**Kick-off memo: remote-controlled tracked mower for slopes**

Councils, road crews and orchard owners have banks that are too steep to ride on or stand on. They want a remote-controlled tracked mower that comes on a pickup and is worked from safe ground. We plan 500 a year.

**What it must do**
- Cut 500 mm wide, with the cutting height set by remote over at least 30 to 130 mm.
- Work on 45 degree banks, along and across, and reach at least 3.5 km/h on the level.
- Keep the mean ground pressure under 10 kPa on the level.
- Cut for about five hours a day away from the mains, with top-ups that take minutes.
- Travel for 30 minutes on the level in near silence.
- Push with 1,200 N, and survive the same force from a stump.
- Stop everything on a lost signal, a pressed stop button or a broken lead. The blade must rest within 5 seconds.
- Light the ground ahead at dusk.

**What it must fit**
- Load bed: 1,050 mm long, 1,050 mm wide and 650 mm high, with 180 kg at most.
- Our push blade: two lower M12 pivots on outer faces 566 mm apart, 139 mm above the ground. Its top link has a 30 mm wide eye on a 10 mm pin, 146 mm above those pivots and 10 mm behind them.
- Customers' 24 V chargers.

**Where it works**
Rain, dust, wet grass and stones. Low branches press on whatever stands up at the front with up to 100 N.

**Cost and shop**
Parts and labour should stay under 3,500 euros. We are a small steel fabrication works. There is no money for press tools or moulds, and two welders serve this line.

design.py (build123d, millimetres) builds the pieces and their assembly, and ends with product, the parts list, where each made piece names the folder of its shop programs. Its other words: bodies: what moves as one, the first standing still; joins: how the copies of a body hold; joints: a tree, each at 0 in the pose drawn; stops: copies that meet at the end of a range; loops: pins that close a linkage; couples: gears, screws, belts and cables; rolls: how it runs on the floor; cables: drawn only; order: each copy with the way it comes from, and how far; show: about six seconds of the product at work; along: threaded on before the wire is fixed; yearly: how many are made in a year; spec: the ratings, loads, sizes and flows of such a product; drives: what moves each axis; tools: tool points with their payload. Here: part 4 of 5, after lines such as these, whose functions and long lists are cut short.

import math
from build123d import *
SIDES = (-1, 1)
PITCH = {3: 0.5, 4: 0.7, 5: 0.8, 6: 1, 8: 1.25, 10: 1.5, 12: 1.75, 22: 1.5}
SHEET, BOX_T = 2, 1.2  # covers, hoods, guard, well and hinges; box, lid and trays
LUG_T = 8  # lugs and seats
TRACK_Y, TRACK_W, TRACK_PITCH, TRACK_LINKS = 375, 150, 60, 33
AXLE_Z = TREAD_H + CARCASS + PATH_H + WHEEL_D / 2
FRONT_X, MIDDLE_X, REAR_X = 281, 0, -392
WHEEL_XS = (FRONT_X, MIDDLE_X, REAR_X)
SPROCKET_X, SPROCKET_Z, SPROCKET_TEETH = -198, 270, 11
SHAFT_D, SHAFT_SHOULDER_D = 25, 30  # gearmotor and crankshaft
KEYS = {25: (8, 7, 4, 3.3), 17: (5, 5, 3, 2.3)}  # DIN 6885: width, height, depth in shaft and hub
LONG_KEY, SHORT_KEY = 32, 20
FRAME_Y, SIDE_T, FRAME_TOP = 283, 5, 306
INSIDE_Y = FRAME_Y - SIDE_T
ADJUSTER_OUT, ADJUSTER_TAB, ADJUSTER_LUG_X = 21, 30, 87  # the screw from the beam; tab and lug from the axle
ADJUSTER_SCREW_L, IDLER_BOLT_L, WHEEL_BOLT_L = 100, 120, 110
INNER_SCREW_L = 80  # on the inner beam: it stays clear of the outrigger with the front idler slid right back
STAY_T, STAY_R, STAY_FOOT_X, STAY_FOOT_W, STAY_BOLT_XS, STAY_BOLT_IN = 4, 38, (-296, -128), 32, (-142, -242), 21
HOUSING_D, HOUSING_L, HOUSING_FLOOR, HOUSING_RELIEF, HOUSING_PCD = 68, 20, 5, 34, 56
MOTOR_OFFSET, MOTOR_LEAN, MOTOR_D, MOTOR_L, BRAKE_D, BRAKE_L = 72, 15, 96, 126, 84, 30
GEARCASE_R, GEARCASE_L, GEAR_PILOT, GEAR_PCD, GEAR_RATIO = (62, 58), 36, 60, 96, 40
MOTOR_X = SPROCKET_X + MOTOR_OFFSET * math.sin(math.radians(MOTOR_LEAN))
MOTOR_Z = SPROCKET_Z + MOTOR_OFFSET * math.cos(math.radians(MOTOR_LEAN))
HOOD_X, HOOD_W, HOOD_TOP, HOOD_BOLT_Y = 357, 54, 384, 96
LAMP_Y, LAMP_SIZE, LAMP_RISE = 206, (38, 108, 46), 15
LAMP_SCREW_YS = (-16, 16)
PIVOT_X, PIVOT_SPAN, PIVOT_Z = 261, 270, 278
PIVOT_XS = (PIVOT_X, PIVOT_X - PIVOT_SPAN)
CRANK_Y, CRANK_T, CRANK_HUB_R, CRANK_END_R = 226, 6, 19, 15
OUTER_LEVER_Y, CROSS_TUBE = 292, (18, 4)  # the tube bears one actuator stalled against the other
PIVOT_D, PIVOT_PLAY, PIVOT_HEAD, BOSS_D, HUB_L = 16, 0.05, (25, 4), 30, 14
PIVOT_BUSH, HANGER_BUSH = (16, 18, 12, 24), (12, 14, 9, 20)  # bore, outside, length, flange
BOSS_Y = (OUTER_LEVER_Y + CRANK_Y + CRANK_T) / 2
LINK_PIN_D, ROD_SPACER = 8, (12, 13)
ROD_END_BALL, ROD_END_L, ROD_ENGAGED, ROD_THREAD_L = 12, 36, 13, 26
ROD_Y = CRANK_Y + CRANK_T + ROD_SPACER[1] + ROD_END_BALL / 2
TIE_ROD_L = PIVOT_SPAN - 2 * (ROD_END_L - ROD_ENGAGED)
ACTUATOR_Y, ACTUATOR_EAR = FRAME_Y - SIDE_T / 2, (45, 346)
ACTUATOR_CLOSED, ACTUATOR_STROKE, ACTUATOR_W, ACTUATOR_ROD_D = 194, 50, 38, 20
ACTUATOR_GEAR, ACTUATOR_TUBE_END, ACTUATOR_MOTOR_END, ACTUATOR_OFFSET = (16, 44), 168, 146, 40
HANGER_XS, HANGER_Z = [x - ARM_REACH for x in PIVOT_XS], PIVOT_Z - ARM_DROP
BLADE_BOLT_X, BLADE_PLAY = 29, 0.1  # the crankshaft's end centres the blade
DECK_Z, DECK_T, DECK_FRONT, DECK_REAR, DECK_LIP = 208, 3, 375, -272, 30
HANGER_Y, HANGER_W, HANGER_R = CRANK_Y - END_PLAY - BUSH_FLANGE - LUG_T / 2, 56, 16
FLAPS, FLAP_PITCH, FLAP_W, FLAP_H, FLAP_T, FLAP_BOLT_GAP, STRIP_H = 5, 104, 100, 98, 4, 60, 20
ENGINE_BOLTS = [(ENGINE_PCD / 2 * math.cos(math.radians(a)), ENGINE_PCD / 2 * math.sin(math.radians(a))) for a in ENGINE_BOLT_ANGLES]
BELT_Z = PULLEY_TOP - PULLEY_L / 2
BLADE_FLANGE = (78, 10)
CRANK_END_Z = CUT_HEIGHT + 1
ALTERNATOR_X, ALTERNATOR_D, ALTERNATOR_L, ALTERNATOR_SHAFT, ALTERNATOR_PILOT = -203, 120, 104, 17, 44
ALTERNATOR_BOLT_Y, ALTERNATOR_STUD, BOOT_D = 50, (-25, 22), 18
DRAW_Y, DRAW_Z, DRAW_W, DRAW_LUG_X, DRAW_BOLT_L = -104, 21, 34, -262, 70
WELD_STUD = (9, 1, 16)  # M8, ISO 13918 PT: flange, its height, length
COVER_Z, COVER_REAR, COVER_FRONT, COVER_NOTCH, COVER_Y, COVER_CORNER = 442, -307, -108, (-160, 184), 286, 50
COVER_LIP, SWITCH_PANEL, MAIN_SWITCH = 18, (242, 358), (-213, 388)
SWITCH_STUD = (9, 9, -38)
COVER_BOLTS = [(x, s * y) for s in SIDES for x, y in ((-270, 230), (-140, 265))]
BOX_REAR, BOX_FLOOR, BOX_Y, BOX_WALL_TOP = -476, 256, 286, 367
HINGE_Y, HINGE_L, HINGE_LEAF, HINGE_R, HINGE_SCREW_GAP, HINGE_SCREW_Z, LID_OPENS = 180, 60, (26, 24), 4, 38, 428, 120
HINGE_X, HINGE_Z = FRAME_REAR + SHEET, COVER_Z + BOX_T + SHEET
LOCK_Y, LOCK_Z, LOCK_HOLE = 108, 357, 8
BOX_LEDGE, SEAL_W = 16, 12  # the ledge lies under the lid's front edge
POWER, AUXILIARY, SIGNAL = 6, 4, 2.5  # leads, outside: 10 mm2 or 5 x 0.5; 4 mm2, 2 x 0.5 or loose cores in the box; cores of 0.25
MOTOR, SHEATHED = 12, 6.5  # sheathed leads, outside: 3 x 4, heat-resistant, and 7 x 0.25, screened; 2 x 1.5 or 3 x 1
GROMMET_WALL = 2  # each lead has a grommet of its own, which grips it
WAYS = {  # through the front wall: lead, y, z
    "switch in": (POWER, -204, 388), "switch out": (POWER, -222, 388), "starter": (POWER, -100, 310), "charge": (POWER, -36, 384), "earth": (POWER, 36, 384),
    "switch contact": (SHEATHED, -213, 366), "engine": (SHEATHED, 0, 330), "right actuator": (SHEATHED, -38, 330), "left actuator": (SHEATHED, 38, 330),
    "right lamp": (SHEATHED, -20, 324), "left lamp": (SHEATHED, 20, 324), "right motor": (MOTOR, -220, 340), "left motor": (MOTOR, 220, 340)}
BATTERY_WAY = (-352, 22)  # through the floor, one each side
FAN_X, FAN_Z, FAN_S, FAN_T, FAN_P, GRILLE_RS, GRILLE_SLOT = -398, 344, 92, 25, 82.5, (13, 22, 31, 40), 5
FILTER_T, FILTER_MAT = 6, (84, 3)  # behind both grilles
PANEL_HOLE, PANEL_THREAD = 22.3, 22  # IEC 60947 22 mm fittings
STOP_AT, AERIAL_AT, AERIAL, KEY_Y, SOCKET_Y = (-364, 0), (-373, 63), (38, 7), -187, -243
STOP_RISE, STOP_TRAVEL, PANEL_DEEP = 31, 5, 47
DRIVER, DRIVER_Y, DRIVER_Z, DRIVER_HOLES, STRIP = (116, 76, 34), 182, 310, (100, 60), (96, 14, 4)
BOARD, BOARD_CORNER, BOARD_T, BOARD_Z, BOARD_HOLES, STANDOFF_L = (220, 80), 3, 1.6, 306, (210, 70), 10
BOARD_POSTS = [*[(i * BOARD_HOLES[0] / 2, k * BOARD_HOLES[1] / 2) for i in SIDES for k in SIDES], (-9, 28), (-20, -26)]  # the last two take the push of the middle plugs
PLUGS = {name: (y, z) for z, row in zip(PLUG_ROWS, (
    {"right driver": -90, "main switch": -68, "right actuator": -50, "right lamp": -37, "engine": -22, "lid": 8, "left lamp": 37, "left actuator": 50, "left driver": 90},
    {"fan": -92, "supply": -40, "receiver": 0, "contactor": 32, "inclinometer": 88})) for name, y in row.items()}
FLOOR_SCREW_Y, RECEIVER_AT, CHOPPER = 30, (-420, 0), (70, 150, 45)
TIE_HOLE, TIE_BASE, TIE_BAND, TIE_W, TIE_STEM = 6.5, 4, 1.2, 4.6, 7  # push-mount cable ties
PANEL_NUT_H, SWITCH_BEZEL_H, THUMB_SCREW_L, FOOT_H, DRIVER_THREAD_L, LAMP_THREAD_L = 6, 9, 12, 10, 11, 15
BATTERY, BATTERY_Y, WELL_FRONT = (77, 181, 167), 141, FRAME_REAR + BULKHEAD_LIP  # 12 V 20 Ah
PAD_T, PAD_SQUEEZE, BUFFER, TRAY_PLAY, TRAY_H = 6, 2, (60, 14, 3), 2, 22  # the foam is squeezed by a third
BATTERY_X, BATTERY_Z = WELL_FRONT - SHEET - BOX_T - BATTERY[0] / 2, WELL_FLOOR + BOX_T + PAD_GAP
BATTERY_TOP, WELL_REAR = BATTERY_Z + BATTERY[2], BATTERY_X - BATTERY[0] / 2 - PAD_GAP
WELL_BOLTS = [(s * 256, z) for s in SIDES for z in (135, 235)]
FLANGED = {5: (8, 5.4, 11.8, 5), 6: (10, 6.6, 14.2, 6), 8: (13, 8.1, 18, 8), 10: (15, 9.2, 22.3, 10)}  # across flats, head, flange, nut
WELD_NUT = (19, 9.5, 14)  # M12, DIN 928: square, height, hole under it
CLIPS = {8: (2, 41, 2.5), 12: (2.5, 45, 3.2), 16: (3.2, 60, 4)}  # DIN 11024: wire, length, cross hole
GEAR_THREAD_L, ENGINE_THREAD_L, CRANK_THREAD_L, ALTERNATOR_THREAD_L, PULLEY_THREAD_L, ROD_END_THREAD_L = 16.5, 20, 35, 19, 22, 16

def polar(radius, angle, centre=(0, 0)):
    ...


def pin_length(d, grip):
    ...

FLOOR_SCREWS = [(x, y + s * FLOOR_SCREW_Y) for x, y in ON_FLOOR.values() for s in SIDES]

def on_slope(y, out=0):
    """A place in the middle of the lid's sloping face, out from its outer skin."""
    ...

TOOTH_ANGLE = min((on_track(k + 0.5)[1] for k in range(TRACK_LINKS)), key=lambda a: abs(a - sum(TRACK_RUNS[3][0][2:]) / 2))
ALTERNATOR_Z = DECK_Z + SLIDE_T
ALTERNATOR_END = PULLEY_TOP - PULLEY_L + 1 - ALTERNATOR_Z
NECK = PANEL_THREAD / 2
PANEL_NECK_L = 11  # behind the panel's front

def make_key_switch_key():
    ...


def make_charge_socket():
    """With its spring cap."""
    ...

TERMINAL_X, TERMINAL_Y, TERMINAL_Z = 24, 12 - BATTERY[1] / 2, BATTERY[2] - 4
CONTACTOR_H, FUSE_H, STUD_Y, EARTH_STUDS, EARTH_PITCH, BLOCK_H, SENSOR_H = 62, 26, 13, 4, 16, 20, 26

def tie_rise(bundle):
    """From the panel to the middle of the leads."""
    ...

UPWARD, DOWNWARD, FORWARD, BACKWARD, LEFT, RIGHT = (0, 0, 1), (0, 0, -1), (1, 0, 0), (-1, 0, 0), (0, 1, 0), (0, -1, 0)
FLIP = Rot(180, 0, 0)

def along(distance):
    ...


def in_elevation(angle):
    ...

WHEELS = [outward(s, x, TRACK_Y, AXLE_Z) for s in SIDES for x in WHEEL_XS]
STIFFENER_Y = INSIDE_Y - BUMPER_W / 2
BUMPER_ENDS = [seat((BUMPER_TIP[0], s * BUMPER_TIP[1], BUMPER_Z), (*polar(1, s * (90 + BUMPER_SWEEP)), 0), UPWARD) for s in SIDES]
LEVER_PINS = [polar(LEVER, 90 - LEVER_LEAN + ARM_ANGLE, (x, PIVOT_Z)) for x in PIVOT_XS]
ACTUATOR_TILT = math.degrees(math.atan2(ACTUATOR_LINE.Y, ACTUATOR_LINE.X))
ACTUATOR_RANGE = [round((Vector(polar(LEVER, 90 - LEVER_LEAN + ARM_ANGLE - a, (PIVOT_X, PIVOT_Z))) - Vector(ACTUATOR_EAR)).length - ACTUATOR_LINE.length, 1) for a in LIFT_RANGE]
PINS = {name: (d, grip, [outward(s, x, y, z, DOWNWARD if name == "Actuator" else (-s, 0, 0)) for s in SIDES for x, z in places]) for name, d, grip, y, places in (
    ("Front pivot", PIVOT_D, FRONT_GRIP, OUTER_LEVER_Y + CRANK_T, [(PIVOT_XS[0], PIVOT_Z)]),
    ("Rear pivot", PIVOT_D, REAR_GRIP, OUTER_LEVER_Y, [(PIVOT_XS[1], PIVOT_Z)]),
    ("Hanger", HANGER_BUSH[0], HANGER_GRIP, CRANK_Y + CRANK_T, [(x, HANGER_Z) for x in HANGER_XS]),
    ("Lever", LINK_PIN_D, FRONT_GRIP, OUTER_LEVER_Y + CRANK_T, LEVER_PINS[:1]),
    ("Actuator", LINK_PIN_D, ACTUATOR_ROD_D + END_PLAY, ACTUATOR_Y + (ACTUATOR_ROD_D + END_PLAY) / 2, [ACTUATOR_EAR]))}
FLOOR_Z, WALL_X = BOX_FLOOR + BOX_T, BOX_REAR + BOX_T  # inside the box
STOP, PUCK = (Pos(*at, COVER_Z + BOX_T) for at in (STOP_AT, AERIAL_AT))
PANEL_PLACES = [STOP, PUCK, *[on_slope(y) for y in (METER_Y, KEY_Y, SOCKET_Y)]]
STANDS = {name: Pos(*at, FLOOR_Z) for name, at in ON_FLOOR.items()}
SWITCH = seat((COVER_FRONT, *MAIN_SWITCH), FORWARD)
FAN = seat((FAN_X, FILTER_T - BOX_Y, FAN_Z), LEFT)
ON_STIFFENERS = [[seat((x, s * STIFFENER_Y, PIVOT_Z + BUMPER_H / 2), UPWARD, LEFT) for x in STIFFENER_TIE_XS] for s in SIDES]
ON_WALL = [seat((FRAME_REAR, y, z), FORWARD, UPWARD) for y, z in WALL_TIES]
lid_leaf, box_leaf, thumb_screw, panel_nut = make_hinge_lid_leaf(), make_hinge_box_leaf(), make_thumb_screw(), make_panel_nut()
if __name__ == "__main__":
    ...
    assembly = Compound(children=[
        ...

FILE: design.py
        on_slope(KEY_Y) * make_key_switch_key(),  # Key switch key-1
        on_slope(SOCKET_Y) * make_charge_socket(),  # Charge socket-1
        *[at * along(-BOX_T) * FLIP * panel_nut for at in PANEL_PLACES],  # Panel nut
    ])


# ---------------------------------------------------------------- product

def of(name, count=1, lot=0):
    """The names of so many copies of a piece, from the given lot on: lot 0 is the right side's, lot 1 the left's."""
    return [f"{name}-{lot * count + n + 1}" for n in range(count)]


def one(names, lot=0):
    """One copy each of several pieces."""
    return [f"{name}-{lot + 1}" for name in names.split(", ")]


def made(names, material, finish, **more):
    return {name: {"folder": name.lower().replace(" ", "_"), "material": material, "finish": finish, **more} for name in names.split(", ")}


def bought(names, article, finish=None, grams=None, material=None, **more):
    given = {key: value for key, value in (("finish", finish), ("grams", grams), ("material", material)) if value}
    return {name: {"bought": article, **given, **more} for name in names.split(", ")}


def thread(d, start, end, male=False):
    return {"male": male, "d": d, "pitch": PITCH[d], "from": list(start), "to": list(end)}


def tapped(d, places, start, end):
    """Threaded holes along z."""
    return [thread(d, (x, y, start), (x, y, end)) for x, y in places]


def flange_bolt(names, d, length, finish="zinc steel"):
    return bought(names, f"hex flange bolt M{d} x {length}, class 8.8, zinc plated, DIN 6921", finish, round(0.018 * d**3 + 0.0062 * d * d * length, 1),
                  "steel, class 8.8", threads=[thread(d, (0, 0, -2 * PITCH[d]), (0, 0, -length), male=True)])


def flange_nut(names, d):
    return bought(names, f"serrated flange nut M{d}, class 8, zinc plated, DIN 6923", "zinc steel", round(0.0155 * d**3, 1), "steel, class 8",
                  threads=tapped(d, [(0, 0)], 0, FLANGED[d][3]))


def clevis_pin(name, material="steel"):
    d, grip, _ = PINS[name]
    return bought(f"{name} pin", f"clevis pin ISO2341 B {d} x {pin_length(d, grip)}, {CLIPS[d][2]} mm cross hole, {material}, zinc-plated", "zinc steel", material=material)


def cable_tie(name, bundle):
    return bought(name, f"push-mount cable tie {TIE_W} wide, fir-tree foot for a {TIE_HOLE} hole, drawn to {bundle}", PLASTIC, material="PA6")


def grommet(name, lead):
    return bought(name, f"push-in sealing grommet for a {lead + 2 * GROMMET_WALL} mm hole, its lip on one {lead} mm lead, {BOX_T} mm panel, IP67", "black rubber", material="rubber EPDM", flexible=True)


def r_clip(names, pin):
    return bought(names, f"R-clip {CLIPS[pin][0]} mm, for {pin} mm pin, DIN11024, zinc-plated", "zinc steel", material="spring steel", flexible=True)


def parallel_key(names, shaft, length):
    return bought(names, f"parallel key {KEYS[shaft][0]} x {KEYS[shaft][1]} x {length}, DIN 6885 form A", "steel", material="steel C45")


STEEL, STRONG_STEEL, SHEET_STEEL, BAR = "mild steel S235", "structural steel S355", "steel DC01", "free-cutting steel 11SMnPb30"
BLACK, PLASTIC = "#17181a paint", "#1c1d1f plastic"
YELLOW_ZINC = "brass"
GEARMOTOR = f"brushless gear motor 24 V 1000 W 4000 rpm with {GEAR_RATIO}:1 gearbox, Hall sensors and spring brake"
ENGINE = ("four-stroke petrol engine 224 cc 4.4 kW 3600 rpm, vertical shaft, with 24 V starter motor, pull cord, and a spring-applied 6 N m flywheel brake, "
          "ignition stop switch and fuel valve that 24 V 0.8 A holds off")
ALTERNATOR_UNIT = "alternator 28 V 1 kW with regulator and terminal boot"
ACTUATOR = f"linear actuator 24 V 1500 N 7 mm/s, stroke {ACTUATOR_STROKE}, self-locking, with end switches, IP66"
ROD_END, LAMP = "female rod end M8, right-hand, bore 8, 10 kN", "LED work lamp 24 V 18 W, foot with two M6, IP67"
STOP_BUTTON = "emergency stop button 22 mm with 60 mm yellow collar, twist release, 2 NC 24 V 10 A"
MAIN_ISOLATOR, KEY_SWITCH = "rotary battery switch 48 V 100 A, 22 mm, with auxiliary contact and terminal cover", "key switch 22 mm, 24 V 10 A, off and on"
AXIAL_FAN = "axial fan 92 x 92 x 25 with brushless motor, 24 V 3 W, 87 m3/h"
STOP_HINGE = f"steel friction (torque) hinge {HINGE_L} long, 1 N m, one leaf to weld on, stops at {LID_OPENS} degrees"
BEARING_6204, BEARING_6004 = "deep-groove ball bearing 6204-2RS, 20 x 47 x 14, sealed", "deep-groove ball bearing 6004-2RS, 20 x 42 x 12, sealed"
NECK_THREAD = [thread(PANEL_THREAD, (0, 0, -1), (0, 0, -PANEL_NECK_L), male=True)]
PLATE_THREADS = {s: [*tapped(5, [(x, y - s * FRAME_Y) for x, y in COVER_BOLTS if s * y > 0], COVER_Z, COVER_Z - SIDE_T),
                     *[thread(6, (WELL_REAR, y - s * FRAME_Y, z), (WELL_REAR + SIDE_T, y - s * FRAME_Y, z)) for y, z in WELL_BOLTS if s * y > 0]] for s in SIDES}
FOOT_THREADS = tapped(4, [(0, s * FLOOR_SCREW_Y) for s in SIDES], 0, FOOT_H)

PIECES = {
    **made("Side plate right", STRONG_STEEL, BLACK, threads=PLATE_THREADS[-1]),
    **made("Side plate left", STRONG_STEEL, BLACK, threads=PLATE_THREADS[1]),
    **made("Front member, Bulkhead, Stiffener, Outrigger, Inner beam, Outer beam, Beam gauge, Pivot boss, Bumper, Clevis lug, Stay right, Stay left", STEEL, BLACK),
    **made("Front crank, Outer lever, Cross tube, Rear crank", STRONG_STEEL, BLACK),
    **made("Crank hub, Deck top, Skirt, Skirt rim, Hanger, Draw lug, Flap strip, Alternator slide", STEEL, BLACK),
    **made("Adjuster lug", STEEL, BLACK, threads=[thread(10, (-LUG_T / 2, 0, ADJUSTER_OUT), (LUG_T / 2, 0, ADJUSTER_OUT))]),
    **made("Stay seat", STEEL, BLACK, threads=tapped(8, [(x, 0) for x in STAY_BOLT_XS], 0, -LUG_T)),
    **made("Adjuster bracket, Nut bracket", STEEL, YELLOW_ZINC),
    **made("Lamp hood, Top cover, Belt guard, Box, Box end, Lid, Battery well, Battery cover, Battery tray", SHEET_STEEL, BLACK),
    **made("Bumper sleeve", STEEL, "zinc steel"),
    **made("Wear pad", "acetal (POM)", PLASTIC),
    **made("Wheel", "cast iron", BLACK),
    **made("Sprocket", "ductile iron", BLACK),
    **made("Axle, Axle spacer, Bearing spacer, Rod spacer, Crank pulley, Alternator pulley", BAR, "zinc steel"),
    **made("Front pivot pin, Rear pivot pin", "steel C45", "zinc steel"),
    **made("Tie rod", BAR, "zinc steel", threads=[thread(8, (0, 0, s * TIE_ROD_L / 2), (0, 0, s * (TIE_ROD_L / 2 - ROD_THREAD_L)), male=True) for s in SIDES]),
    **made("Blade boss", BAR, "zinc steel", threads=tapped(8, [(0, s * BLADE_BOLT_X) for s in SIDES], 0, BLADE_FLANGE[1])),
    **made("Bearing housing", "aluminium 6061-T6", "aluminium", threads=tapped(6, [polar(HOUSING_PCD / 2, 120 * k) for k in range(3)], 0, HOUSING_L)),
    **made("Blade", "wear steel 450 HB", BLACK),
    **made("Flap", "rubber EPDM", "black rubber"),
    **made("Battery pad, Battery buffer", "foam", "black rubber"),
    **made("Control board", "FR4", "green"),

    **bought("Track", f"rubber track {TRACK_W} x {TRACK_PITCH} x {TRACK_LINKS} with steel cords and cores", "#48484a rubber", 8500, "rubber"),
    **bought("Gear case", GEARMOTOR, BLACK, 1500, "aluminium", threads=tapped(8, [polar(GEAR_PCD / 2, 45 + 90 * k) for k in range(4)], 0, -GEAR_THREAD_L)),
    **bought("Motor stator", GEARMOTOR, BLACK, 2400, "steel"),
    **bought("Motor brake", GEARMOTOR, BLACK, 600, "steel"),
    **bought("Motor rotor", GEARMOTOR, "steel", 1200, "steel"),
    **bought("Output shaft", GEARMOTOR, "steel", 1300, "steel"),
    **bought("Crankcase", ENGINE, "#3a3b3d paint", 9800, "aluminium", threads=tapped(8, ENGINE_BOLTS, 0, ENGINE_THREAD_L)),
    **bought("Crankshaft", ENGINE, "steel", 1200, "steel", threads=tapped(10, [(0, 0)], CRANK_END_Z - DECK_Z, CRANK_END_Z - DECK_Z + CRANK_THREAD_L)),
    **bought("Engine shroud", ENGINE, "#2b2d31 plastic", 1300, "PA6-GF30"),
    **bought("Fuel cap, Pull handle", ENGINE, PLASTIC, 40, "PA6"),
    **bought("Dipstick", ENGINE, "#f39a1b plastic", 30, "PA6"),
    **bought("Valve cover", ENGINE, "zinc steel", 120, "steel"),
    **bought("Silencer", ENGINE, BLACK, 950, "steel"),
    **bought("Air cleaner", ENGINE, PLASTIC, 300, "PP"),
    **bought("Starter", ENGINE, BLACK, 1200, "steel"),
    **bought("Terminal boot", ENGINE, "#e0301e plastic", 10, "PVC"),
    **bought("Run solenoid", ENGINE, "zinc steel", 260, "steel"),
    **bought("Fuel valve", ENGINE, "zinc steel", 50, "steel"),
    **bought("Stud boot", ALTERNATOR_UNIT, "#e0301e plastic", 3, "PVC"),
    **bought("Alternator case", ALTERNATOR_UNIT, "aluminium", 2600, "aluminium", threads=tapped(8, [(0, s * ALTERNATOR_BOLT_Y) for s in SIDES], 0, ALTERNATOR_THREAD_L)),
    **bought("Alternator rotor", ALTERNATOR_UNIT, "steel", 1400, "steel", threads=tapped(8, [(0, 0)], ALTERNATOR_END, ALTERNATOR_END + PULLEY_THREAD_L)),
    **bought("Belt", "cogged V-belt AX25, 13 x 8, inside length 635", "black rubber", 70, "rubber", flexible=True),
    **bought("Actuator body", ACTUATOR, "aluminium", 750, "aluminium"),
    **bought("Actuator rod", ACTUATOR, "chrome", 150, "stainless steel 304"),
    **bought("Rod end", ROD_END, "zinc steel", 32.7, "steel", threads=tapped(8, [(0, 0)], -ROD_END_L, ROD_END_THREAD_L - ROD_END_L)),
    **bought("Rod end ball", ROD_END, "chrome", 10.3, "bearing steel"),
    **bought("Wheel bearing outer", BEARING_6204, "steel", 80, "bearing steel"), **bought("Wheel bearing inner", BEARING_6204, "steel", 26, "bearing steel"),
    **bought("Stay bearing outer", BEARING_6004, "steel", 51, "bearing steel"), **bought("Stay bearing inner", BEARING_6004, "steel", 18, "bearing steel"),
    **bought("Pivot bush", "flanged plain bush 16 x 18 x 12, flange 24, plastic", "dark grey plastic", material="acetal (POM)"),
    **bought("Hanger bush", "flanged plain bush 12 x 14 x 9, flange 20, plastic", "dark grey plastic", material="acetal (POM)"),

    **bought("Battery", "sealed lead-acid battery 12 V 20 Ah, 181 x 77 x 167", PLASTIC, 6000, "ABS"),
    **bought("Motor driver", "brushless motor driver 24 V 50 A, 60 A peak, with adjustable supply limit, Hall inputs and brake output", "aluminium", 380, "aluminium",
             threads=tapped(4, [(i * DRIVER_HOLES[0] / 2, k * DRIVER_HOLES[1] / 2) for i in SIDES for k in SIDES], 0, DRIVER_THREAD_L)),
    **bought("Contactor", "DC contactor 100 A, coil 24 V 5 W", PLASTIC, 200, "PA6-GF30", threads=FOOT_THREADS),
    **bought("Fuse holder", "bolt-down fuse holder with 80 A 32 V fuse", PLASTIC, 60, "PA6-GF30", threads=FOOT_THREADS),
    **bought("Fuse block", "covered blade fuse block 32 V with a 15 A and a 10 A fuse in separate circuits, and a minus terminal", PLASTIC, 50, "PA6-GF30", threads=FOOT_THREADS),
    **bought("Earth bar", f"insulated busbar 48 V 150 A with {EARTH_STUDS} studs", PLASTIC, 90, "PA6-GF30", threads=FOOT_THREADS),
    **bought("Inclinometer", "two-axis inclinometer 5 V 10 mA, 90 degrees each way, PWM outputs, IP67", PLASTIC, 40, "PA6-GF30", threads=FOOT_THREADS),
    **bought("Brake chopper", "brake chopper for 24 V drives, cuts in at 29.5 V, 35 A, with finned resistor, 300 W in moving air, 1 kW for 30 s", "aluminium", 650, "aluminium",
             threads=tapped(4, [(0, s * FLOOR_SCREW_Y) for s in SIDES], 0, DRIVER_THREAD_L)),
    **bought("Aerial", f"puck aerial 2.4 GHz for a metal panel, {AERIAL[0]} x {AERIAL[1]}, 22 mm neck with gasket, IP67", "#c9d3dc plastic", 20, "PC", threads=NECK_THREAD),
    **bought("Air filter", f"fan filter {FAN_S} x {FAN_S} x {FILTER_T} with washable mat, IP54", PLASTIC, 20, "PP"),
    **bought("Lid seal", f"self-adhesive EPDM foam tape {SEAL_W} x {PAD_T}, closed cell", "black rubber", 15, "foam", flexible=True),
    **bought("Receiver", "radio receiver 2.4 GHz, 6 channels, 5 V, with fail-safe and aerial socket", PLASTIC, 15, "ABS"),
    **bought("Fan frame, Fan rotor", AXIAL_FAN, PLASTIC, 50, "PBT-GF30"),
    **bought("Lamp body", LAMP, BLACK, 240, "aluminium", threads=tapped(6, [(0, y) for y in LAMP_SCREW_YS], 0, LAMP_THREAD_L)),
    **bought("Lamp lens", LAMP, "white plastic", 20, "PC"),
    **bought("Stop button collar", STOP_BUTTON, "#f2d210 plastic", 20, "PA6", threads=NECK_THREAD),
    **bought("Stop button head", STOP_BUTTON, "#d8232a plastic", 15, "PA6"),
    **bought("Stop button contacts", STOP_BUTTON, PLASTIC, 30, "PA6"),
    **bought("Voltmeter", "round panel voltmeter 8 to 48 V, 22 mm", PLASTIC, 20, "PC", threads=NECK_THREAD),
    **bought("Key switch body", KEY_SWITCH, PLASTIC, 45, "zinc", threads=NECK_THREAD),
    **bought("Key switch key", KEY_SWITCH, "chrome", 15, "brass"),
    **bought("Charge socket", "charging socket 24 V 10 A with cap, 22 mm", PLASTIC, 35, "PA6", threads=NECK_THREAD),
    **bought("Main switch body", MAIN_ISOLATOR, PLASTIC, 20, "PA6-GF30", threads=NECK_THREAD),
    **bought("Main switch contacts", MAIN_ISOLATOR, PLASTIC, 70, "PA6-GF30"),
    **bought("Main switch knob", MAIN_ISOLATOR, "#f4741c plastic", 20, "PA6-GF30"),
    **bought("Panel nut, Main switch nut", "panel nut M22 x 1.5, plastic", PLASTIC, 2, "PA6", threads=tapped(PANEL_THREAD, [(0, 0)], 0, PANEL_NUT_H)),
    **grommet("Grommet", POWER), **grommet("Lead grommet", SHEATHED), **grommet("Motor grommet", MOTOR),
    **bought("Bumper plug, Stiffener plug", "tube end plug or cap, plug for tube 40 x 20 x 1-2", PLASTIC, 5, "polyethylene"),
    **bought("Cross tube plug", f"ribbed end plug for round tube {CROSS_TUBE[0]} x {CROSS_TUBE[1]}", PLASTIC, 1, "polyethylene"),
    **cable_tie("Lead tie", SHEATHED), **cable_tie("Power tie", POWER), **cable_tie("Loom tie", 2 * SHEATHED),
    **bought("Hinge lid leaf, Hinge box leaf", STOP_HINGE, BLACK, material="steel"),
    **bought("Thumb screw", "knurled thumb screw M6 x 12, with collar and nylon patch, head 24 x 15", "zinc steel", material="steel",
             threads=[thread(6, (0, 0, 0), (0, 0, -THUMB_SCREW_L), male=True)]),
    **bought("Standoff", "hexagon standoff M3 x 10, female, brass", "brass", material="brass", threads=tapped(3, [(0, 0)], 0, STANDOFF_L)),

    **flange_bolt("Cover bolt", 5, 10), **flange_bolt("Guard bolt, Well bolt", 6, 12), **flange_bolt("Flap bolt", 6, 20, "blackened steel"),
    **flange_bolt("Hood bolt, Stay bolt", 8, 16, YELLOW_ZINC), **flange_bolt("Blade bolt, Box bolt", 8, 16),
    **flange_bolt("Gearmotor bolt, Engine bolt, Alternator bolt, Pulley bolt", 8, 20),
    **flange_bolt("Bumper bolt", 8, 35, YELLOW_ZINC), **flange_bolt("Rod bolt", 8, 45), **flange_bolt("Centre bolt", 10, 35),
    **flange_nut("Guard nut", 6), **flange_nut("Bumper nut, Hood nut, Rod nut, Draw nut, Slide nut, Box nut", 8),
    **bought("Idler bolt", f"ISO4017 M12x{IDLER_BOLT_L}", YELLOW_ZINC), **bought("Road wheel bolt", f"ISO4017 M12x{WHEEL_BOLT_L}", "zinc steel"),
    **bought("Adjuster screw", f"ISO4017 M10x{ADJUSTER_SCREW_L}", YELLOW_ZINC), **bought("Adjuster nut", "ISO4032 M10", YELLOW_ZINC),
    **bought("Inner adjuster screw", f"ISO4017 M10x{INNER_SCREW_L}", YELLOW_ZINC),
    **bought("Horn bolt", "ISO4017 M12x35"), **bought("Draw bolt", f"ISO4017 M8x{DRAW_BOLT_L}"),
    **bought("Axle nut", "square weld nut M12, DIN 928, unplated", "steel", 19, STEEL, threads=tapped(12, [(0, 0)], 0, WELD_NUT[1])),
    **bought("Slide stud", f"weld stud M8 x {WELD_STUD[2]}, ISO 13918 PT, steel 4.8, copper plated", "copper plated steel", 5.3, STEEL,
             threads=[thread(8, (0, 0, 2), (0, 0, WELD_STUD[2]), male=True)]),
    **bought("Horn nut", "ISO7040 M12"), **bought("Flap nut, Pad nut", "ISO7040 M6"), **bought("Jam nut", "ISO4035 M8"), **bought("Fan nut", "ISO10511 M4"),
    **bought("Housing screw, Lamp screw, Flap screw, Pad screw", "ISO7380 M6x16", "blackened steel"), **bought("Hinge screw", "ISO7380 M5x8"),
    **bought("Driver screw, Floor screw", "ISO7045 M4x10"), **bought("Board screw, Standoff screw", "ISO7045 M3x6"),
    **bought("Fan screw", "ISO7045 M4x40", "blackened steel"), **bought("Filter screw", "ISO7045 M4x16", "blackened steel"),
    **bought("Hinge nut", "CLINCH M5"), **bought("Thumb screw nut", "CLINCH M6"),
    **bought("Lever washer, Actuator washer", "ISO7089 M8"), **bought("Axle washer, Hanger washer", "ISO7089 M12"),
    **bought("Front pivot washer, Rear pivot washer", "ISO7089 M16"),
    **bought("Pulley washer", "large or penny washer ISO7093 M8, 24 x 2, zinc steel", "zinc steel", material="steel"),
    **bought("Blade washer", "large washer DIN 440 M10, 34 x 3, zinc steel", "zinc steel", material="steel"),
    **clevis_pin("Hanger"), **clevis_pin("Lever", "alloy steel 42CrMo4, quenched and tempered"), **clevis_pin("Actuator"),
    **r_clip("Front pivot clip, Rear pivot clip", PIVOT_D), **r_clip("Hanger clip", HANGER_BUSH[0]), **r_clip("Lever clip, Actuator clip", LINK_PIN_D),
    **parallel_key("Sprocket key, Blade key", SHAFT_D, LONG_KEY), **parallel_key("Pulley key", SHAFT_D, SHORT_KEY), **parallel_key("Alternator key", ALTERNATOR_SHAFT, SHORT_KEY),
    **bought("Wheel circlip", "bore circlip DIN 472 47 x 1.75, groove 49.5 x 1.85", "blackened steel", material="spring steel", flexible=True),
    **bought("Sprocket circlip", "shaft circlip DIN 471 25 x 1.2, groove 23.9 x 1.3", "blackened steel", material="spring steel", flexible=True),
}

HANDS = ("right", "left")
WHEEL_NAMES = [f"{hand} {place}" for hand in HANDS for place in ("front idler", "road wheel", "rear idler")]
ENGINE_PARTS = one("Crankcase, Crankshaft, Engine shroud, Fuel cap, Dipstick, Pull handle, Valve cover, Silencer, Air cleaner, Starter, Terminal boot, Run solenoid, Fuel valve")
GEARMOTOR_PARTS = "Gear case, Motor stator, Motor brake, Motor rotor, Output shaft"


def pinned(name, lot):
    return one(f"{name} pin, {name} washer, {name} clip", lot)


BODIES = {
    "frame": [],
    **{name: [*of("Wheel", 1, k), *of("Wheel bearing outer", 2, k), *of("Wheel circlip", 1, k)] for k, name in enumerate(WHEEL_NAMES)},
    **{f"{hand} sprocket": one("Output shaft, Sprocket key, Sprocket, Sprocket circlip, Stay bearing inner", k) for k, hand in enumerate(HANDS)},
    **{f"{hand} rotor": one("Motor rotor", k) for k, hand in enumerate(HANDS)},
    "rocker": [*of("Cross tube"), *of("Cross tube plug", 2), *[copy for k in (0, 1) for copy in (
        *one("Front crank, Outer lever", k), *pinned("Front pivot", k), *pinned("Lever", k), *pinned("Hanger", 2 * k),
        *one("Rod end ball", 2 * k), *of("Rod spacer", 3, k)[:2])]],
    **{f"{hand} rear crank": [*one("Rear crank, Crank hub, Rod bolt, Rod nut", k), *pinned("Rear pivot", k), *pinned("Hanger", 2 * k + 1),
                              *one("Rod end ball", 2 * k + 1), *of("Rod spacer", 3, k)[2:]] for k, hand in enumerate(HANDS)},
    **{f"{hand} tie rod": [*one("Tie rod", k), *of("Rod end", 2, k), *of("Jam nut", 2, k)] for k, hand in enumerate(HANDS)},
    **{f"{hand} actuator": one("Actuator body", k) for k, hand in enumerate(HANDS)},
    **{f"{hand} actuator rod": one("Actuator rod", k) for k, hand in enumerate(HANDS)},
    "deck": [*one("Deck top, Skirt, Skirt rim, Draw lug, Flap strip, Belt guard, Alternator slide, Alternator case, Stud boot, Draw bolt, Draw nut, Belt"),
             *[copy for k in (0, 1) for copy in one("Wear pad, Pad screw, Pad nut, Slide stud, Slide nut", k)],
             *[copy for copy in ENGINE_PARTS if copy != "Crankshaft-1"], *of("Hanger", 4), *of("Hanger bush", 4), *of("Flap", FLAPS),
             *of("Flap bolt", 2 * FLAPS), *of("Flap nut", 2 * FLAPS), *of("Guard bolt", 4), *of("Guard nut", 4), *of("Engine bolt", 3), *of("Alternator bolt", 2),
             "Power tie-4", "Lead tie-6"],
    "blade": [*one("Crankshaft, Pulley key, Crank pulley, Blade key, Blade boss, Blade, Blade washer, Centre bolt"), *of("Blade bolt", 2)],
    "alternator": one("Alternator rotor, Alternator key, Alternator pulley, Pulley washer, Pulley bolt"),
    "lid": [*one("Lid, Lid seal, Stop button collar, Stop button contacts, Aerial, Voltmeter, Key switch body, Charge socket"), *of("Hinge lid leaf", 2), *of("Panel nut", 5)],
    **{f"{hand} thumb screw": one("Thumb screw", k) for k, hand in enumerate(HANDS)},
    "stop button": one("Stop button head"), "key": one("Key switch key"), "main switch": one("Main switch knob"), "fan": one("Fan rotor"),
}


def joined(how, copies, *others):
    return [[copy, other, how] for copy in copies for other in others]


def side_joins(k):
    plate, (inner, outer) = f"Side plate {HANDS[k]}-1", one("Inner beam, Outer beam", k)
    lugs, (stiffener,) = of("Adjuster lug", 4, k), one("Stiffener", k)
    return [*joined("weld", ["Front member-1", "Bulkhead-1", "Battery well-1", stiffener, *of("Pivot boss", 2, k)], plate),
            *joined("weld", ["Front member-1", *of("Pivot boss", 2, k)], stiffener), *joined("press", [*one("Stiffener plug, Loom tie", k), *of("Lead tie", 2, k)], stiffener),
            *joined("weld", of("Outrigger", 2, k), plate, inner, outer), *joined("weld", of("Beam gauge", 2, k), inner, outer),
            *[[nut, base, "weld"] for nut, base in zip(of("Axle nut", 3, k), (*one("Nut bracket", 2 * k), inner, *one("Nut bracket", 2 * k + 1)))],
            *joined("weld", [*lugs[::2], *of("Stay seat", 1, k)], outer), *joined("weld", lugs[1::2], inner),
            *[[bush, boss, "press"] for bush, boss in zip(of("Pivot bush", 4, k), of("Pivot boss", 2, k) * 2)],
            [*one("Stay bearing inner, Output shaft", k), "press"],
            *joined("weld", one("Front crank, Outer lever", k), "Cross tube-1"), [*one("Crank hub, Rear crank", k), "weld"],
            *joined("weld", of("Clevis lug", 1, k), "Bumper-1"),
            *joined("press", of("Bumper plug", 1, k), "Bumper-1"), *joined("press", of("Cross tube plug", 1, k), "Cross tube-1"),
            *joined("weld", one("Box end", k), "Box-1"), *joined("weld", one("Battery tray", k), "Battery well-1"),
            *joined("glue", [*of("Battery pad", 1, k), *of("Battery buffer", 2, k)], *of("Battery tray", 1, k)), *joined("glue", one("Battery pad", 2 + k), "Battery cover-1"),
            *joined("weld", of("Hinge lid leaf", 1, k), "Lid-1")]


# Nuts are projection welded, studs welded by capacitor discharge, the trays plug welded and the skirt's rim stitched
JOINS = [
    *side_joins(0), *side_joins(1),
    *[join for k in range(len(WHEELS)) for join in joined("press", of("Wheel bearing outer", 2, k), *of("Wheel", 1, k))],
    ["Battery well-1", "Bulkhead-1", "weld"], ["Skirt rim-1", "Skirt-1", "weld"], ["Lid seal-1", "Lid-1", "glue"],
    *joined("weld", ["Skirt-1", "Draw lug-1", *of("Hanger", 4), *of("Slide stud", 2)], "Deck top-1"), *[[*one("Hanger bush, Hanger", k), "press"] for k in range(4)],
    *joined("press", [*of("Hinge nut", 4), *of("Thumb screw nut", 2)], "Box-1"), ["Receiver-1", "Box-1", "glue"],
    *joined("press", [*of("Power tie", 3), "Lead tie-5"], "Box-1"), *joined("press", ["Power tie-4", "Lead tie-6"], "Deck top-1"),
    [*one("Stop button contacts, Stop button collar"), "snap"], [*one("Main switch contacts, Main switch body"), "snap"],
]


def hinge(name, on, at, axis=LEFT, moves=None, **more):
    return {"name": name, "type": "hinge", "on": on, "moves": moves or name, "at": list(at), "axis": list(axis), **more}


def across(point, y):
    """A point of the side elevation, at y."""
    return [point[0], y, point[1]]


def side_joints(k):
    s, hand = SIDES[k], HANDS[k]
    return [
        hinge(f"{hand} sprocket", "frame", (SPROCKET_X, s * TRACK_Y, SPROCKET_Z)),
        hinge(f"{hand} rotor", "frame", (MOTOR_X, s * INSIDE_Y, MOTOR_Z)),
        *[hinge(name, "frame", (x, s * TRACK_Y, AXLE_Z)) for name, x in zip(WHEEL_NAMES[3 * k:], WHEEL_XS)],
        hinge(f"{hand} rear crank", "frame", (PIVOT_XS[1], s * BOSS_Y, PIVOT_Z)),
        hinge(f"{hand} tie rod", "rocker", across(LEVER_PINS[0], s * ROD_Y)),
        hinge(f"{hand} actuator", "frame", across(ACTUATOR_EAR, s * ACTUATOR_Y)),
        {"name": f"{hand} lift", "type": "slide", "on": f"{hand} actuator", "moves": f"{hand} actuator rod", "at": across(LEVER_PINS[0], s * ACTUATOR_Y),
         "axis": list(in_elevation(ACTUATOR_TILT)), "range": ACTUATOR_RANGE, "holds_by": one("Actuator body, Actuator rod", k)},
        {"name": f"{hand} thumb screw", "type": "screw", "on": "frame", "moves": f"{hand} thumb screw", "at": [BOX_REAR, s * LOCK_Y, LOCK_Z], "axis": list(BACKWARD),
         "pitch": PITCH[6], "range": [0, 360 * (THUMB_SCREW_L + 2)], "comes_out": True}]


JOINTS = [
    hinge("rocker", "frame", (PIVOT_X, 0, PIVOT_Z)), *side_joints(0), *side_joints(1),
    hinge("deck", "rocker", (HANGER_XS[0], 0, HANGER_Z)),
    hinge("blade", "deck", (0, 0, BELT_Z), DOWNWARD), hinge("alternator", "deck", (ALTERNATOR_X, 0, BELT_Z), DOWNWARD),
    hinge("lid", "frame", (HINGE_X, 0, HINGE_Z), range=[0, LID_OPENS], holds_by=one("Hinge lid leaf, Hinge box leaf"),
          after={f"{hand} thumb screw": 360 * (THUMB_SCREW_L + 2) for hand in HANDS}),
    {"name": "stop button", "type": "slide", "on": "lid", "moves": "stop button", "at": list(STOP.position), "axis": list(DOWNWARD), "range": [0, STOP_TRAVEL],
     "holds_by": one("Stop button collar, Stop button head")},
    hinge("key", "lid", on_slope(KEY_Y).position, on_slope(KEY_Y).z_axis.direction, range=[0, 90], holds_by=one("Key switch body, Key switch key")),
    hinge("main switch", "frame", SWITCH.position, FORWARD, range=[0, 90], holds_by=one("Main switch body, Main switch knob")),
    hinge("fan", "frame", FAN.position),
]

LOOPS = [{"between": between, "at": across(point, s * y), "axis": list(LEFT)} for s, hand in zip(SIDES, HANDS) for between, point, y in (
    ([f"{hand} actuator rod", "rocker"], LEVER_PINS[0], ACTUATOR_Y),
    ([f"{hand} tie rod", f"{hand} rear crank"], LEVER_PINS[1], ROD_Y),
    (["deck", f"{hand} rear crank"], (HANGER_XS[1], HANGER_Z), HANGER_Y))]

COUPLES = [
    *[{"follows": f"{hand} rotor", "drive": f"{hand} sprocket", "ratio": GEAR_RATIO, "between": one("Motor rotor, Output shaft", k), "unit": True} for k, hand in enumerate(HANDS)],
    *[{"follows": name, "drive": f"{HANDS[k // 3]} sprocket", "between": [*of("Wheel", 1, k), *of("Sprocket", 1, k // 3)], "belt": of("Track", 1, k // 3)[0]}
      for k, name in enumerate(WHEEL_NAMES)],
    {"follows": "alternator", "drive": "blade", "between": one("Alternator pulley, Crank pulley"), "belt": "Belt-1"},
]

# 1 kW at 4000 rpm is 2.39 N m, and 86 N m at the sprocket through gears of 90 %; a slope of 45 degrees asks 64, a push of 1200 N 71. 100 rpm on the 210 pitch circle is 4 km/h.
# Blade, flywheel and alternator, 0.04 kg m2 at 3600 rpm, stop in 2 seconds against the engine's brake and friction.
DRIVES = [
    *[{"joint": f"{hand} sprocket", "by": one("Motor stator, Motor rotor", k), "rated": 86, "peak": 96, "speed": 600, "brake": True} for k, hand in enumerate(HANDS)],
    *[{"joint": f"{hand} lift", "by": one("Actuator body, Actuator rod", k), "rated": 1500, "peak": 1500, "speed": 7, "brake": True} for k, hand in enumerate(HANDS)],
    {"joint": "blade", "by": one("Crankcase, Crankshaft"), "rated": 11.7, "peak": 13.5, "speed": 21600, "brake": True},
    {"joint": "fan", "by": one("Fan frame, Fan rotor"), "rated": 0.005, "peak": 0.01, "speed": 18000},
]


def put(copies, way=None, travel=None, **more):
    return {"put": [copies] if isinstance(copies, str) else copies, **({"from": list(way), "travel": travel} if way else {}), **more}


def route(copies, *moves):
    """A step whose way, from its place outward, is several straight moves."""
    return put(copies, path=[list(move) for move in moves])


def group(name, *steps):
    return {"group": name, "steps": list(steps)}


PAST_TUBE = (-30, 0, 0), (0, 0, 100)  # from the lever's pin, behind the cross tube


def pin_steps(name, lot):
    s = SIDES[lot * 2 // len(PINS[name][2])]
    pin, washer, clip = pinned(name, lot)
    d, grip, heads = PINS[name]
    out = Vector(0, s, 0)
    travel = pin_length(d, grip) + 11 + (FRAME_Y - CRANK_Y if name == "Hanger" else 0)
    return [put(pin, out, travel), route(washer, -out * 16, *PAST_TUBE) if name == "Lever" else put(washer, -out, 16), put(clip, -heads[lot].x_axis.direction, CLIPS[d][1])]


def frame_steps(k):
    """What is welded to one side."""
    out, into, lugs, beam = (0, SIDES[k], 0), (0, -SIDES[k], 0), of("Adjuster lug", 4, k), f"{HANDS[k]} inner beam"
    return [put(of("Stiffener", 1, k), into, 30), put(of("Pivot boss", 2, k), out, 60), put(of("Outrigger", 2, k), out, 20),
            group(beam, put(of("Inner beam", 1, k)), put(one("Axle nut", 3 * k + 1), into, 15)), put(f"@{beam}", out, 120),
            put(of("Beam gauge", 2, k), DOWNWARD, 30), put(of("Outer beam", 1, k), out, 20),
            put(of("Stay seat", 1, k), UPWARD, 20), put(lugs[::2], out, 20), put(lugs[1::2], DOWNWARD, 60)]


def fitting_steps(k):
    """What goes into one side once the frame is coated."""
    out, into, bushes = (0, SIDES[k], 0), (0, -SIDES[k], 0), of("Pivot bush", 4, k)
    return [put(bushes[:2], out, 20), put(bushes[2:], into, 20), put(of("Stiffener plug", 1, k), BACKWARD, 20), put([*one("Loom tie", k), *of("Lead tie", 2, k)], UPWARD, 30),
            put(of("Horn bolt", 1, k), out, 40), put(of("Horn nut", 1, k), into, 40)]


def wheel_steps(k):
    s, x = SIDES[k // 3], WHEEL_XS[k % 3]
    out, into = (0, s, 0), (0, -s, 0)
    outers, inners, spacers = (of(name, 2, k) for name in ("Wheel bearing outer", "Wheel bearing inner", "Axle spacer"))
    steps = [group(WHEEL_NAMES[k], put(of("Wheel", 1, k)), put([outers[0], inners[0]], out, 60), put(of("Bearing spacer", 1, k), out, 50), put([outers[1], inners[1]], out, 30),
                   put(of("Wheel circlip", 1, k), out, 15), put(of("Axle", 1, k), out, 90), put(spacers[0], out, 30), put(spacers[1], into, 30))]
    if x == MIDDLE_X:
        steps.append(put(f"@{WHEEL_NAMES[k]}", DOWNWARD, 130))
        bolt = of("Road wheel bolt", 1, k // 3)
    else:
        idler, away = k // 3 * 2 + k % 3 // 2, FORWARD if x > MIDDLE_X else BACKWARD
        steps += [put(of("Adjuster nut", 2, idler), away, 20), put(one("Adjuster screw, Inner adjuster screw", idler), away, 70),
                  put(f"@{WHEEL_NAMES[k]}", DOWNWARD, 130), put(one("Adjuster bracket", idler), DOWNWARD, 60),
                  group(f"{WHEEL_NAMES[k]} nut", put(one("Nut bracket", idler)), put(one("Axle nut", k), into, 35)), put(f"@{WHEEL_NAMES[k]} nut", DOWNWARD, 60)]
        bolt = of("Idler bolt", 1, idler)
    return [*steps, put(one("Axle washer", k), out, 10), put(bolt, out, 140)]

def drive_steps(k):
    out, into, stay = (0, SIDES[k], 0), (0, -SIDES[k], 0), f"{HANDS[k]} stay"
    return [route(one(GEARMOTOR_PARTS, k), (0, -SIDES[k] * 156, 0), (150, 0, 0), (0, 0, 250)), put(of("Gearmotor bolt", 4, k), out, 25),
            put(of("Sprocket key", 1, k), in_elevation(TOOTH_ANGLE), 15), put(of("Sprocket", 1, k), out, 80), put(of("Sprocket circlip", 1, k), out, 30),
            put(one("Stay bearing outer, Stay bearing inner", k), out, 30),  # pressed on by its inner ring; the housing then slides over it
            group(stay, put(of("Bearing housing", 1, k)), put(f"Stay {HANDS[k]}-1", out, 40), put(of("Housing screw", 3, k), out, 20)),
            put(f"@{stay}", out, 50), put(of("Stay bolt", 2, k), UPWARD, 20)]


def linkage_steps(k):
    out, into, rod = (0, SIDES[k], 0), (0, -SIDES[k], 0), f"{HANDS[k]} tie rod"
    (front_nut, rear_nut), spacers = of("Jam nut", 2, k), of("Rod spacer", 3, k)
    return [*pin_steps("Front pivot", k), *pin_steps("Rear pivot", k),
            route(one("Actuator body, Actuator rod", k), (0, 0, 23), (0, -SIDES[k] * 25, 0), (-40, 0, 0), (0, 0, 150)), *pin_steps("Actuator", k),
            group(rod, put(of("Tie rod", 1, k)), put(front_nut, FORWARD, 25), put(rear_nut, BACKWARD, 25),
                  put(one("Rod end, Rod end ball", 2 * k), FORWARD, 20), put(one("Rod end, Rod end ball", 2 * k + 1), BACKWARD, 20)),
            route(spacers[0], (0, 0, 20), *PAST_TUBE), put(spacers[2], UPWARD, 30), route(f"@{rod}", (0, 0, 20), *PAST_TUBE),
            put(of("Rod bolt", 1, k), out, 50), put(of("Rod nut", 1, k), into, 15),
            route(spacers[1], (0, 0, 22), *PAST_TUBE), *pin_steps("Lever", k)]


DECK_STEPS = [
    put("Deck top-1"), put("Skirt-1", DOWNWARD, 40), put("Skirt rim-1", DOWNWARD, 20), put([*of("Hanger", 4), "Draw lug-1", *of("Slide stud", 2)], UPWARD, 20),
    *[step for k, s in enumerate(SIDES) for step in (put(one("Wear pad", k), (0, s, 0), 15), put(one("Pad screw", k), (0, s, 0), 30), put(one("Pad nut", k), (0, -s, 0), 15))],
    put(of("Hanger bush", 2, 0), RIGHT, 15), put(of("Hanger bush", 2, 1), LEFT, 15), put(["Power tie-4", "Lead tie-6"], UPWARD, 15),
    put(ENGINE_PARTS, UPWARD, 110), put(of("Engine bolt", 3), DOWNWARD, 25),
    group("alternator", put("Alternator slide-1"), put(one("Alternator case, Alternator rotor, Stud boot"), UPWARD, 50), put(of("Alternator bolt", 2), DOWNWARD, 25)),
    put("@alternator", UPWARD, 130), put(of("Slide nut", 2), UPWARD, 20),
    put("Draw bolt-1", BACKWARD, 75), put("Draw nut-1", FORWARD, 50),
    put(one("Pulley key, Alternator key"), FORWARD, 12), put(one("Crank pulley, Alternator pulley"), DOWNWARD, 100),
    put("Pulley washer-1", DOWNWARD, 10), put("Pulley bolt-1", DOWNWARD, 25),
    put("Belt-1", in_place="wound"),  # endless: it is laid over the pulleys with the alternator slid in
    put("Belt guard-1", DOWNWARD, 110), put(of("Guard bolt", 4), DOWNWARD, 20), route(of("Guard nut", 2, 0), (0, 0, 12), (0, -100, 0)), route(of("Guard nut", 2, 1), (0, 0, 12), (0, 100, 0)),
    route("Blade key-1", (6, 0, 0), (0, 0, -70)), put("Blade boss-1", DOWNWARD, 80), put("Blade-1", DOWNWARD, 30), put("Blade washer-1", DOWNWARD, 10),
    put(["Centre bolt-1", *of("Blade bolt", 2)], DOWNWARD, 45),
    put(of("Flap", FLAPS), FORWARD, 10), put("Flap strip-1", FORWARD, 10), put(of("Flap bolt", 2 * FLAPS), FORWARD, 25), put(of("Flap nut", 2 * FLAPS), BACKWARD, 15),
    *[step for k, hand in enumerate(HANDS) for step in (
        group(f"{hand} rear crank", put(of("Rear crank", 1, k)), put(of("Crank hub", 1, k), (0, -SIDES[k], 0), 10)),
        put(f"@{hand} rear crank", UPWARD, 60), *pin_steps("Hanger", 2 * k + 1))]]

BOX_STEPS = [
    put("Box-1"), put(of("Hinge nut", 4), BACKWARD, 10), put(of("Thumb screw nut", 2), FORWARD, 10), put("Box end-1", RIGHT, 10), put("Box end-2", LEFT, 10),
    put([*of("Grommet", 5), *of("Lead grommet", 6), *of("Motor grommet", 2)], FORWARD, 15), put(of("Grommet", 7)[5:], UPWARD, 15),
    put([*of("Power tie", 3), "Lead tie-5"], FORWARD, 15)]

ELECTRIC_STEPS = [
    put(of("Air filter", 2), UPWARD, 160), put(one("Fan frame, Fan rotor"), UPWARD, 160), put(of("Fan screw", 2), RIGHT, 45), put(of("Filter screw", 2), LEFT, 20),
    put(of("Fan nut", 2, 0), LEFT, 12), put(of("Fan nut", 2, 1), RIGHT, 12),
    route(of("Motor driver", 2), (5, 0, 0), (0, 0, 190)), put(of("Driver screw", 8), BACKWARD, 15),
    group("board", put("Control board-1"), put(of("Standoff", len(BOARD_POSTS)), BACKWARD, 10), put(of("Board screw", len(BOARD_POSTS)), FORWARD, 10)),
    route("@board", (10, 0, 0), (0, 0, 190)), put(of("Standoff screw", len(BOARD_POSTS)), BACKWARD, 10),
    route("Fuse block-1", (15, 0, 0), (0, 0, 200)), route("Brake chopper-1", (-15, 0, 0), (0, 0, 200)),
    put([*of("Fuse holder", 2), *one("Contactor, Earth bar, Inclinometer, Receiver")], UPWARD, 200),
    put(of("Floor screw", len(FLOOR_SCREWS)), DOWNWARD, 15)]

BATTERY_STEPS = [
    put([*of("Battery pad", 2), *of("Battery buffer", 4)], BACKWARD, 90), put(of("Battery", 2), BACKWARD, 100),
    group("battery cover", put("Battery cover-1"), put(of("Battery pad", 2, 1), FORWARD, 25), put(of("Flap screw", 2 * FLAPS), FORWARD, 25),
          put(of("Flap", FLAPS, 1), BACKWARD, 20), put("Flap strip-2", BACKWARD, 15), put(of("Flap nut", 2 * FLAPS, 1), BACKWARD, 15)),
    put("@battery cover", BACKWARD, 40), put(of("Well bolt", 4), BACKWARD, 15)]

SLOPE_OUT = on_slope(0).z_axis.direction
LID_STEPS = [
    put("Lid-1"), put(one("Hinge lid leaf, Hinge box leaf", 0), FORWARD, 40), put(one("Hinge lid leaf, Hinge box leaf", 1), FORWARD, 40), put("Lid seal-1", DOWNWARD, 120),
    put(one("Stop button collar, Stop button head"), UPWARD, 20), put("Aerial-1", UPWARD, 20),
    put(one("Key switch body, Key switch key"), SLOPE_OUT, 55), put(one("Voltmeter, Charge socket"), SLOPE_OUT, 55),
    put(of("Panel nut", 2), DOWNWARD, 15), put(of("Panel nut", 5)[2:], -SLOPE_OUT, 50), put("Stop button contacts-1", DOWNWARD, 15)]

ORDER = [
    put("Side plate right-1"), put(one("Front member, Bulkhead"), LEFT, 20), put("Battery well-1", LEFT, 60), put("Side plate left-1", LEFT, 80),
    put(of("Battery tray", 2), BACKWARD, 90), *frame_steps(0), *frame_steps(1), *fitting_steps(0), *fitting_steps(1),
    group("bumper", put("Bumper-1"), put(of("Clevis lug", 2), FORWARD, 10),
          *[put(of("Bumper plug", 1, k), at.z_axis.direction, 20) for k, at in enumerate(BUMPER_ENDS)]),
    put("@bumper", FORWARD, 120), put(of("Bumper sleeve", 4), FORWARD, 25), put(of("Bumper bolt", 4), FORWARD, 40), put(of("Bumper nut", 4), BACKWARD, 60),
    *[put(one("Lamp body, Lamp lens", k), UPWARD, 30) for k in (0, 1)], put(of("Lamp screw", 4), DOWNWARD, 60),
    put(of("Lamp hood", 2), UPWARD, 90), put(of("Hood bolt", 2), UPWARD, 20), put(of("Hood nut", 2), DOWNWARD, 60),
    group("box", *BOX_STEPS, *ELECTRIC_STEPS), put("@box", BACKWARD, 70), put(of("Box bolt", 4), FORWARD, 160), put(of("Box nut", 4), BACKWARD, 15),
    *[step for k in range(len(WHEELS)) for step in wheel_steps(k)], *drive_steps(0), *drive_steps(1),
    group("deck", *DECK_STEPS), put("@deck", DOWNWARD, 450),
    group("rocker", put("Cross tube-1"), put("Front crank-1", RIGHT, 85), put("Outer lever-1", RIGHT, 20), put("Front crank-2", LEFT, 85), put("Outer lever-2", LEFT, 20),
          put("Cross tube plug-1", RIGHT, 20), put("Cross tube plug-2", LEFT, 20)),
    put("@rocker", UPWARD, 300), *pin_steps("Hanger", 0), *pin_steps("Hanger", 2), *linkage_steps(0), *linkage_steps(1),
    put(of("Track", 2), in_place="wound"),  # endless: each is levered on from the side with its front idler slid in
    *BATTERY_STEPS,
    group("lid", *LID_STEPS), put("@lid", UPWARD, 120), put(of("Hinge screw", 4), FORWARD, 12), put(of("Thumb screw", 2), BACKWARD, 15),
    group("cover", put("Top cover-1"), put(one("Main switch body, Main switch knob"), FORWARD, 20), put("Main switch nut-1", BACKWARD, 15),
          put("Main switch contacts-1", BACKWARD, 15)),
    route("@cover", (0, 0, 2), (0, 18, 0), (0, 0, 120)), put(of("Cover bolt", 4), UPWARD, 15),
]

CABLE_BEND = 3.4  # radius, in diameters


def cable(d, colour, *runs):
    """Each run is a body and the corners at which the lead is tied to it; between two runs it hangs in a free loop."""
    through = []
    for body, *corners in runs:
        corners = [Vector(corner) for corner in corners]
        ways = [(b - a).normalized() for a, b in zip(corners, corners[1:])]
        points = [(corners[0], ways[0])]
        for corner, before, after in zip(corners[1:], ways, ways[1:]):
            back = CABLE_BEND * d * math.tan(math.radians(before.get_angle(after)) / 2)
            points += [(corner - before * back, before), (corner + after * back, after)]
        through += [[body, list(point), list(way)] for point, way in (*points, (corners[-1], ways[-1]))]
    return {"d": d, "finish": f"{colour} rubber", "through": through}


def post(s, k):
    """A battery terminal: side s, k = 1 at the front. The pack's plus is post(-1, -1), its minus post(1, -1)."""
    return BATTERY_X + k * TERMINAL_X, s * (BATTERY_Y + TERMINAL_Y - 6), BATTERY_Z + TERMINAL_Z - 5


def plug(name, out=0):
    y, z = PLUGS[name]
    return WALL_X + STANDOFF_L + BOARD_T + out, y, BOARD_Z + z


def tied(at, bundle, way, aside=0):
    """The straight piece of a lead through a tie, in the given direction."""
    middle = (at * Pos(aside, 0, tie_rise(bundle))).position
    return [tuple(middle + Vector(way) * k * 2.5 * bundle) for k in SIDES]


def through(name, inside, outside):
    """The straight piece of a lead through its grommet in the front wall, from one x to another."""
    _, y, z = WAYS[name]
    return (inside, y, z), (outside, y, z)


def stud(unit, y, side=(0, 0), height=FUSE_H):
    """A stud, y from the middle of a unit on the box's floor: its top, or the given side of it."""
    return tuple(STANDS[unit].position + Vector(4 * side[0], y + 4 * side[1], height - (POWER / 2 if any(side) else 0)))


def to_driver(y, x=-412):
    """From x straight back into a driver's terminal strip."""
    return (x, y, STRIP_Z), (WALL_X + DRIVER[2] + STRIP[2], y, STRIP_Z)


def to_barrel(y, depth, side):
    """Sideways into a fitting on the lid's slope, so far behind its face."""
    point = on_slope(y + side * (NECK - 1), -depth).position
    return tuple(point + Vector(0, side * 20, 0)), tuple(point)


STRIP_Z, STUD_Z, CONTACTOR_Z = DRIVER_Z + DRIVER_HOLES[1] / 2, FLOOR_Z + FUSE_H - POWER / 2, FLOOR_Z + CONTACTOR_H - POWER / 2
EARTHS = [(k - (EARTH_STUDS - 1) / 2) * EARTH_PITCH for k in range(EARTH_STUDS)]
SWITCH_IN, SWITCH_OUT = (tuple((SWITCH * Pos(s * SWITCH_STUD[0], *SWITCH_STUD[1:])).position) for s in (1, -1))
CHARGE_X, CHARGE_Z = ALTERNATOR_X + ALTERNATOR_STUD[0], ALTERNATOR_Z + ALTERNATOR_L + 4


def side_cables(k):
    s, hand = SIDES[k], HANDS[k]
    loom, *singles = ON_STIFFENERS[k]
    lamp_z, actuator_z = FRAME_TOP + LAMP_RISE + LAMP_SIZE[2] / 2, ACTUATOR_EAR[1] + ACTUATOR_OFFSET
    pole = stud("earth bar", EARTHS[0], FORWARD) if s > 0 else stud("main fuse", STUD_Y, FORWARD)
    riser = BATTERY_WAY[0], s * BATTERY_WAY[1]
    return [
        cable(POWER, ("red", "black")[k], ("frame", post(s, -1), (*riser, 231), (*riser, STUD_Z), pole)),
        cable(MOTOR, "black", ("frame", (MOTOR_X - MOTOR_D / 2 + 2, *WAYS[f"{hand} motor"][1:]), to_driver(WAYS[f"{hand} motor"][1])[1])),
        cable(SIGNAL, "grey", ("frame", plug(f"{hand} driver"), plug(f"{hand} driver", 39), *to_driver(s * 145, -424))),
        cable(SHEATHED, "black",
              ("frame", plug(f"{hand} actuator"), plug(f"{hand} actuator", 35), *through(f"{hand} actuator", -390, -291), (-291, s * 267, 330), (-230, s * 267, 406),
               (-132, s * 267, 406), *tied(loom, 2 * SHEATHED, FORWARD, -s * SHEATHED / 2), (-12, s * 271, 340)),
              (f"{hand} actuator", (35, s * ACTUATOR_Y, actuator_z), (ACTUATOR_EAR[0] + ACTUATOR_GEAR[0], s * ACTUATOR_Y, actuator_z))),
        cable(SHEATHED, "black",
              ("frame", plug(f"{hand} lamp"), plug(f"{hand} lamp", 35), *through(f"{hand} lamp", -345, -284), (-291, s * 274, 322), (-228, s * 274, 402),
               (-138, s * 274, 402), *tied(loom, 2 * SHEATHED, FORWARD, s * SHEATHED / 2), *[point for at in singles for point in tied(at, SHEATHED, FORWARD)],
               (312, s * STIFFENER_Y, 305), (322, s * LAMP_Y, lamp_z), (HOOD_X - 8, s * LAMP_Y, lamp_z)))]


# Rails
#   24 V, 80 A main fuse: two 12 V 20 Ah batteries in series, to the main switch. Only the charge socket (3 A charger, 10 A fuse) is ahead of that switch.
#   24 V, 2 x 36 A (54 A for seconds at peak torque): from the main switch through the contactor to the two motor drivers, which slow the tracks to hold it.
#   24 V, 80 A deck fuse, from the main switch: the 28 V 36 A alternator, the starter (35 A for seconds), and the brake chopper, which takes
#     what the motors give back downhill (27 A at most) and holds the rail under 30 V when the main switch is opened on a running engine.
#   24 V, 15 A fuse, from the main switch: the board. On it, 10 A for actuators and lamps; 2 A for fan, voltmeter and the 5 V regulator;
#     5 A for the stop loop, which runs through the main switch's auxiliary contact, the key switch and the stop button, and feeds
#     all relay coils, the contactor, and the engine's run solenoid, fuel valve and starter solenoid.
#   5 V, 0.1 A: the board's regulator, for its controller, the receiver and the inclinometer.
#   Minus: battery, each driver, chopper, deck and fuse block have a lead of their own to the 150 A earth bar.
# Loads
#   Gear motors, with their Hall sensors and brakes: each from its own driver, by one screened cable; speed and direction come from the board.
#   Actuators: relays K1 and K2, as a reversing pair. Lamps: K3. Starter solenoid: K4. Run solenoid and fuel valve: K5. Contactor: K6.
#   All that moves needs current to do so. The stop button, the key, the main switch, a pulled plug or a broken lead lets the motors' brakes close,
#   the engine earth its own magneto, shut its fuel and brake its flywheel. The controller does the same when the signal is lost or the inclinometer
#   reads over 46.5 degrees. Over 25 degrees it ramps the tracks at 0.2 m/s2 and slows them, down to 0.1 m/s at 45. The fan runs while the main switch is on.
CABLES = [
    cable(POWER, "black", ("frame", post(1, 1), post(-1, 1))),
    *side_cables(0), *side_cables(1),

    # main fuse, main switch, contactor and drivers
    cable(POWER, "red", ("frame", stud("main fuse", -STUD_Y), (-385, -48, 296), (-368, -75, 320), (-368, -150, 388), *through("switch in", -368, -260), (-205, SWITCH_IN[1], SWITCH_IN[2]), SWITCH_IN)),
    cable(POWER, "red", ("frame", stud("contactor", -STUD_Y, RIGHT, CONTACTOR_H), (-385, -165, CONTACTOR_Z), *through("switch out", -385, -260), (-205, SWITCH_OUT[1], SWITCH_OUT[2]), SWITCH_OUT)),
    cable(SHEATHED, "black", ("frame", plug("main switch"), plug("main switch", 50), *through("switch contact", -345, -270), (-210, MAIN_SWITCH[0], 390), (SWITCH_IN[0] - 8, MAIN_SWITCH[0], 390))),
    cable(POWER, "red", ("frame", stud("contactor", STUD_Y, BACKWARD, CONTACTOR_H), (-412, -100, CONTACTOR_Z), *to_driver(-170))),
    cable(POWER, "red", ("frame", stud("contactor", STUD_Y, LEFT, CONTACTOR_H), (-385, -82, CONTACTOR_Z), (-412, -50, CONTACTOR_Z), (-412, 125, CONTACTOR_Z), *to_driver(170))),
    cable(POWER, "black", ("frame", stud("earth bar", EARTHS[1]), (-385, 38, 307), (-412, 0, 300), (-412, -165, 300), *to_driver(-195))),
    cable(POWER, "black", ("frame", stud("earth bar", EARTHS[2], BACKWARD), (-410, 54, STUD_Z), (-410, 165, 300), *to_driver(195))),

    # deck fuse, alternator, starter and chopper; each lead to the deck hangs in a loop that is long enough for the lowest cut
    cable(POWER, "red", ("frame", stud("contactor", -STUD_Y, FORWARD, CONTACTOR_H), (-345, -126, CONTACTOR_Z), stud("deck fuse", -STUD_Y))),
    cable(POWER, "red", ("frame", stud("deck fuse", STUD_Y, LEFT), (-345, -66, STUD_Z), (-345, -66, 345), *through("charge", -345, -288), (-288, -70, 384), *tied(ON_WALL[1], POWER, RIGHT)),
          ("deck", (CHARGE_X - 12, -55, CHARGE_Z), (CHARGE_X, -ALTERNATOR_STUD[1] - BOOT_D / 2, CHARGE_Z))),
    cable(POWER, "black", ("frame", stud("earth bar", EARTHS[3], FORWARD), (-345, 70, STUD_Z), (-345, 70, 345), *through("earth", -345, -288), (-288, 70, 384), *tied(ON_WALL[0], POWER, LEFT)),
          ("deck", (CHARGE_X - 12, 52, CHARGE_Z), (CHARGE_X, ALTERNATOR_STUD[1] + 6, CHARGE_Z))),
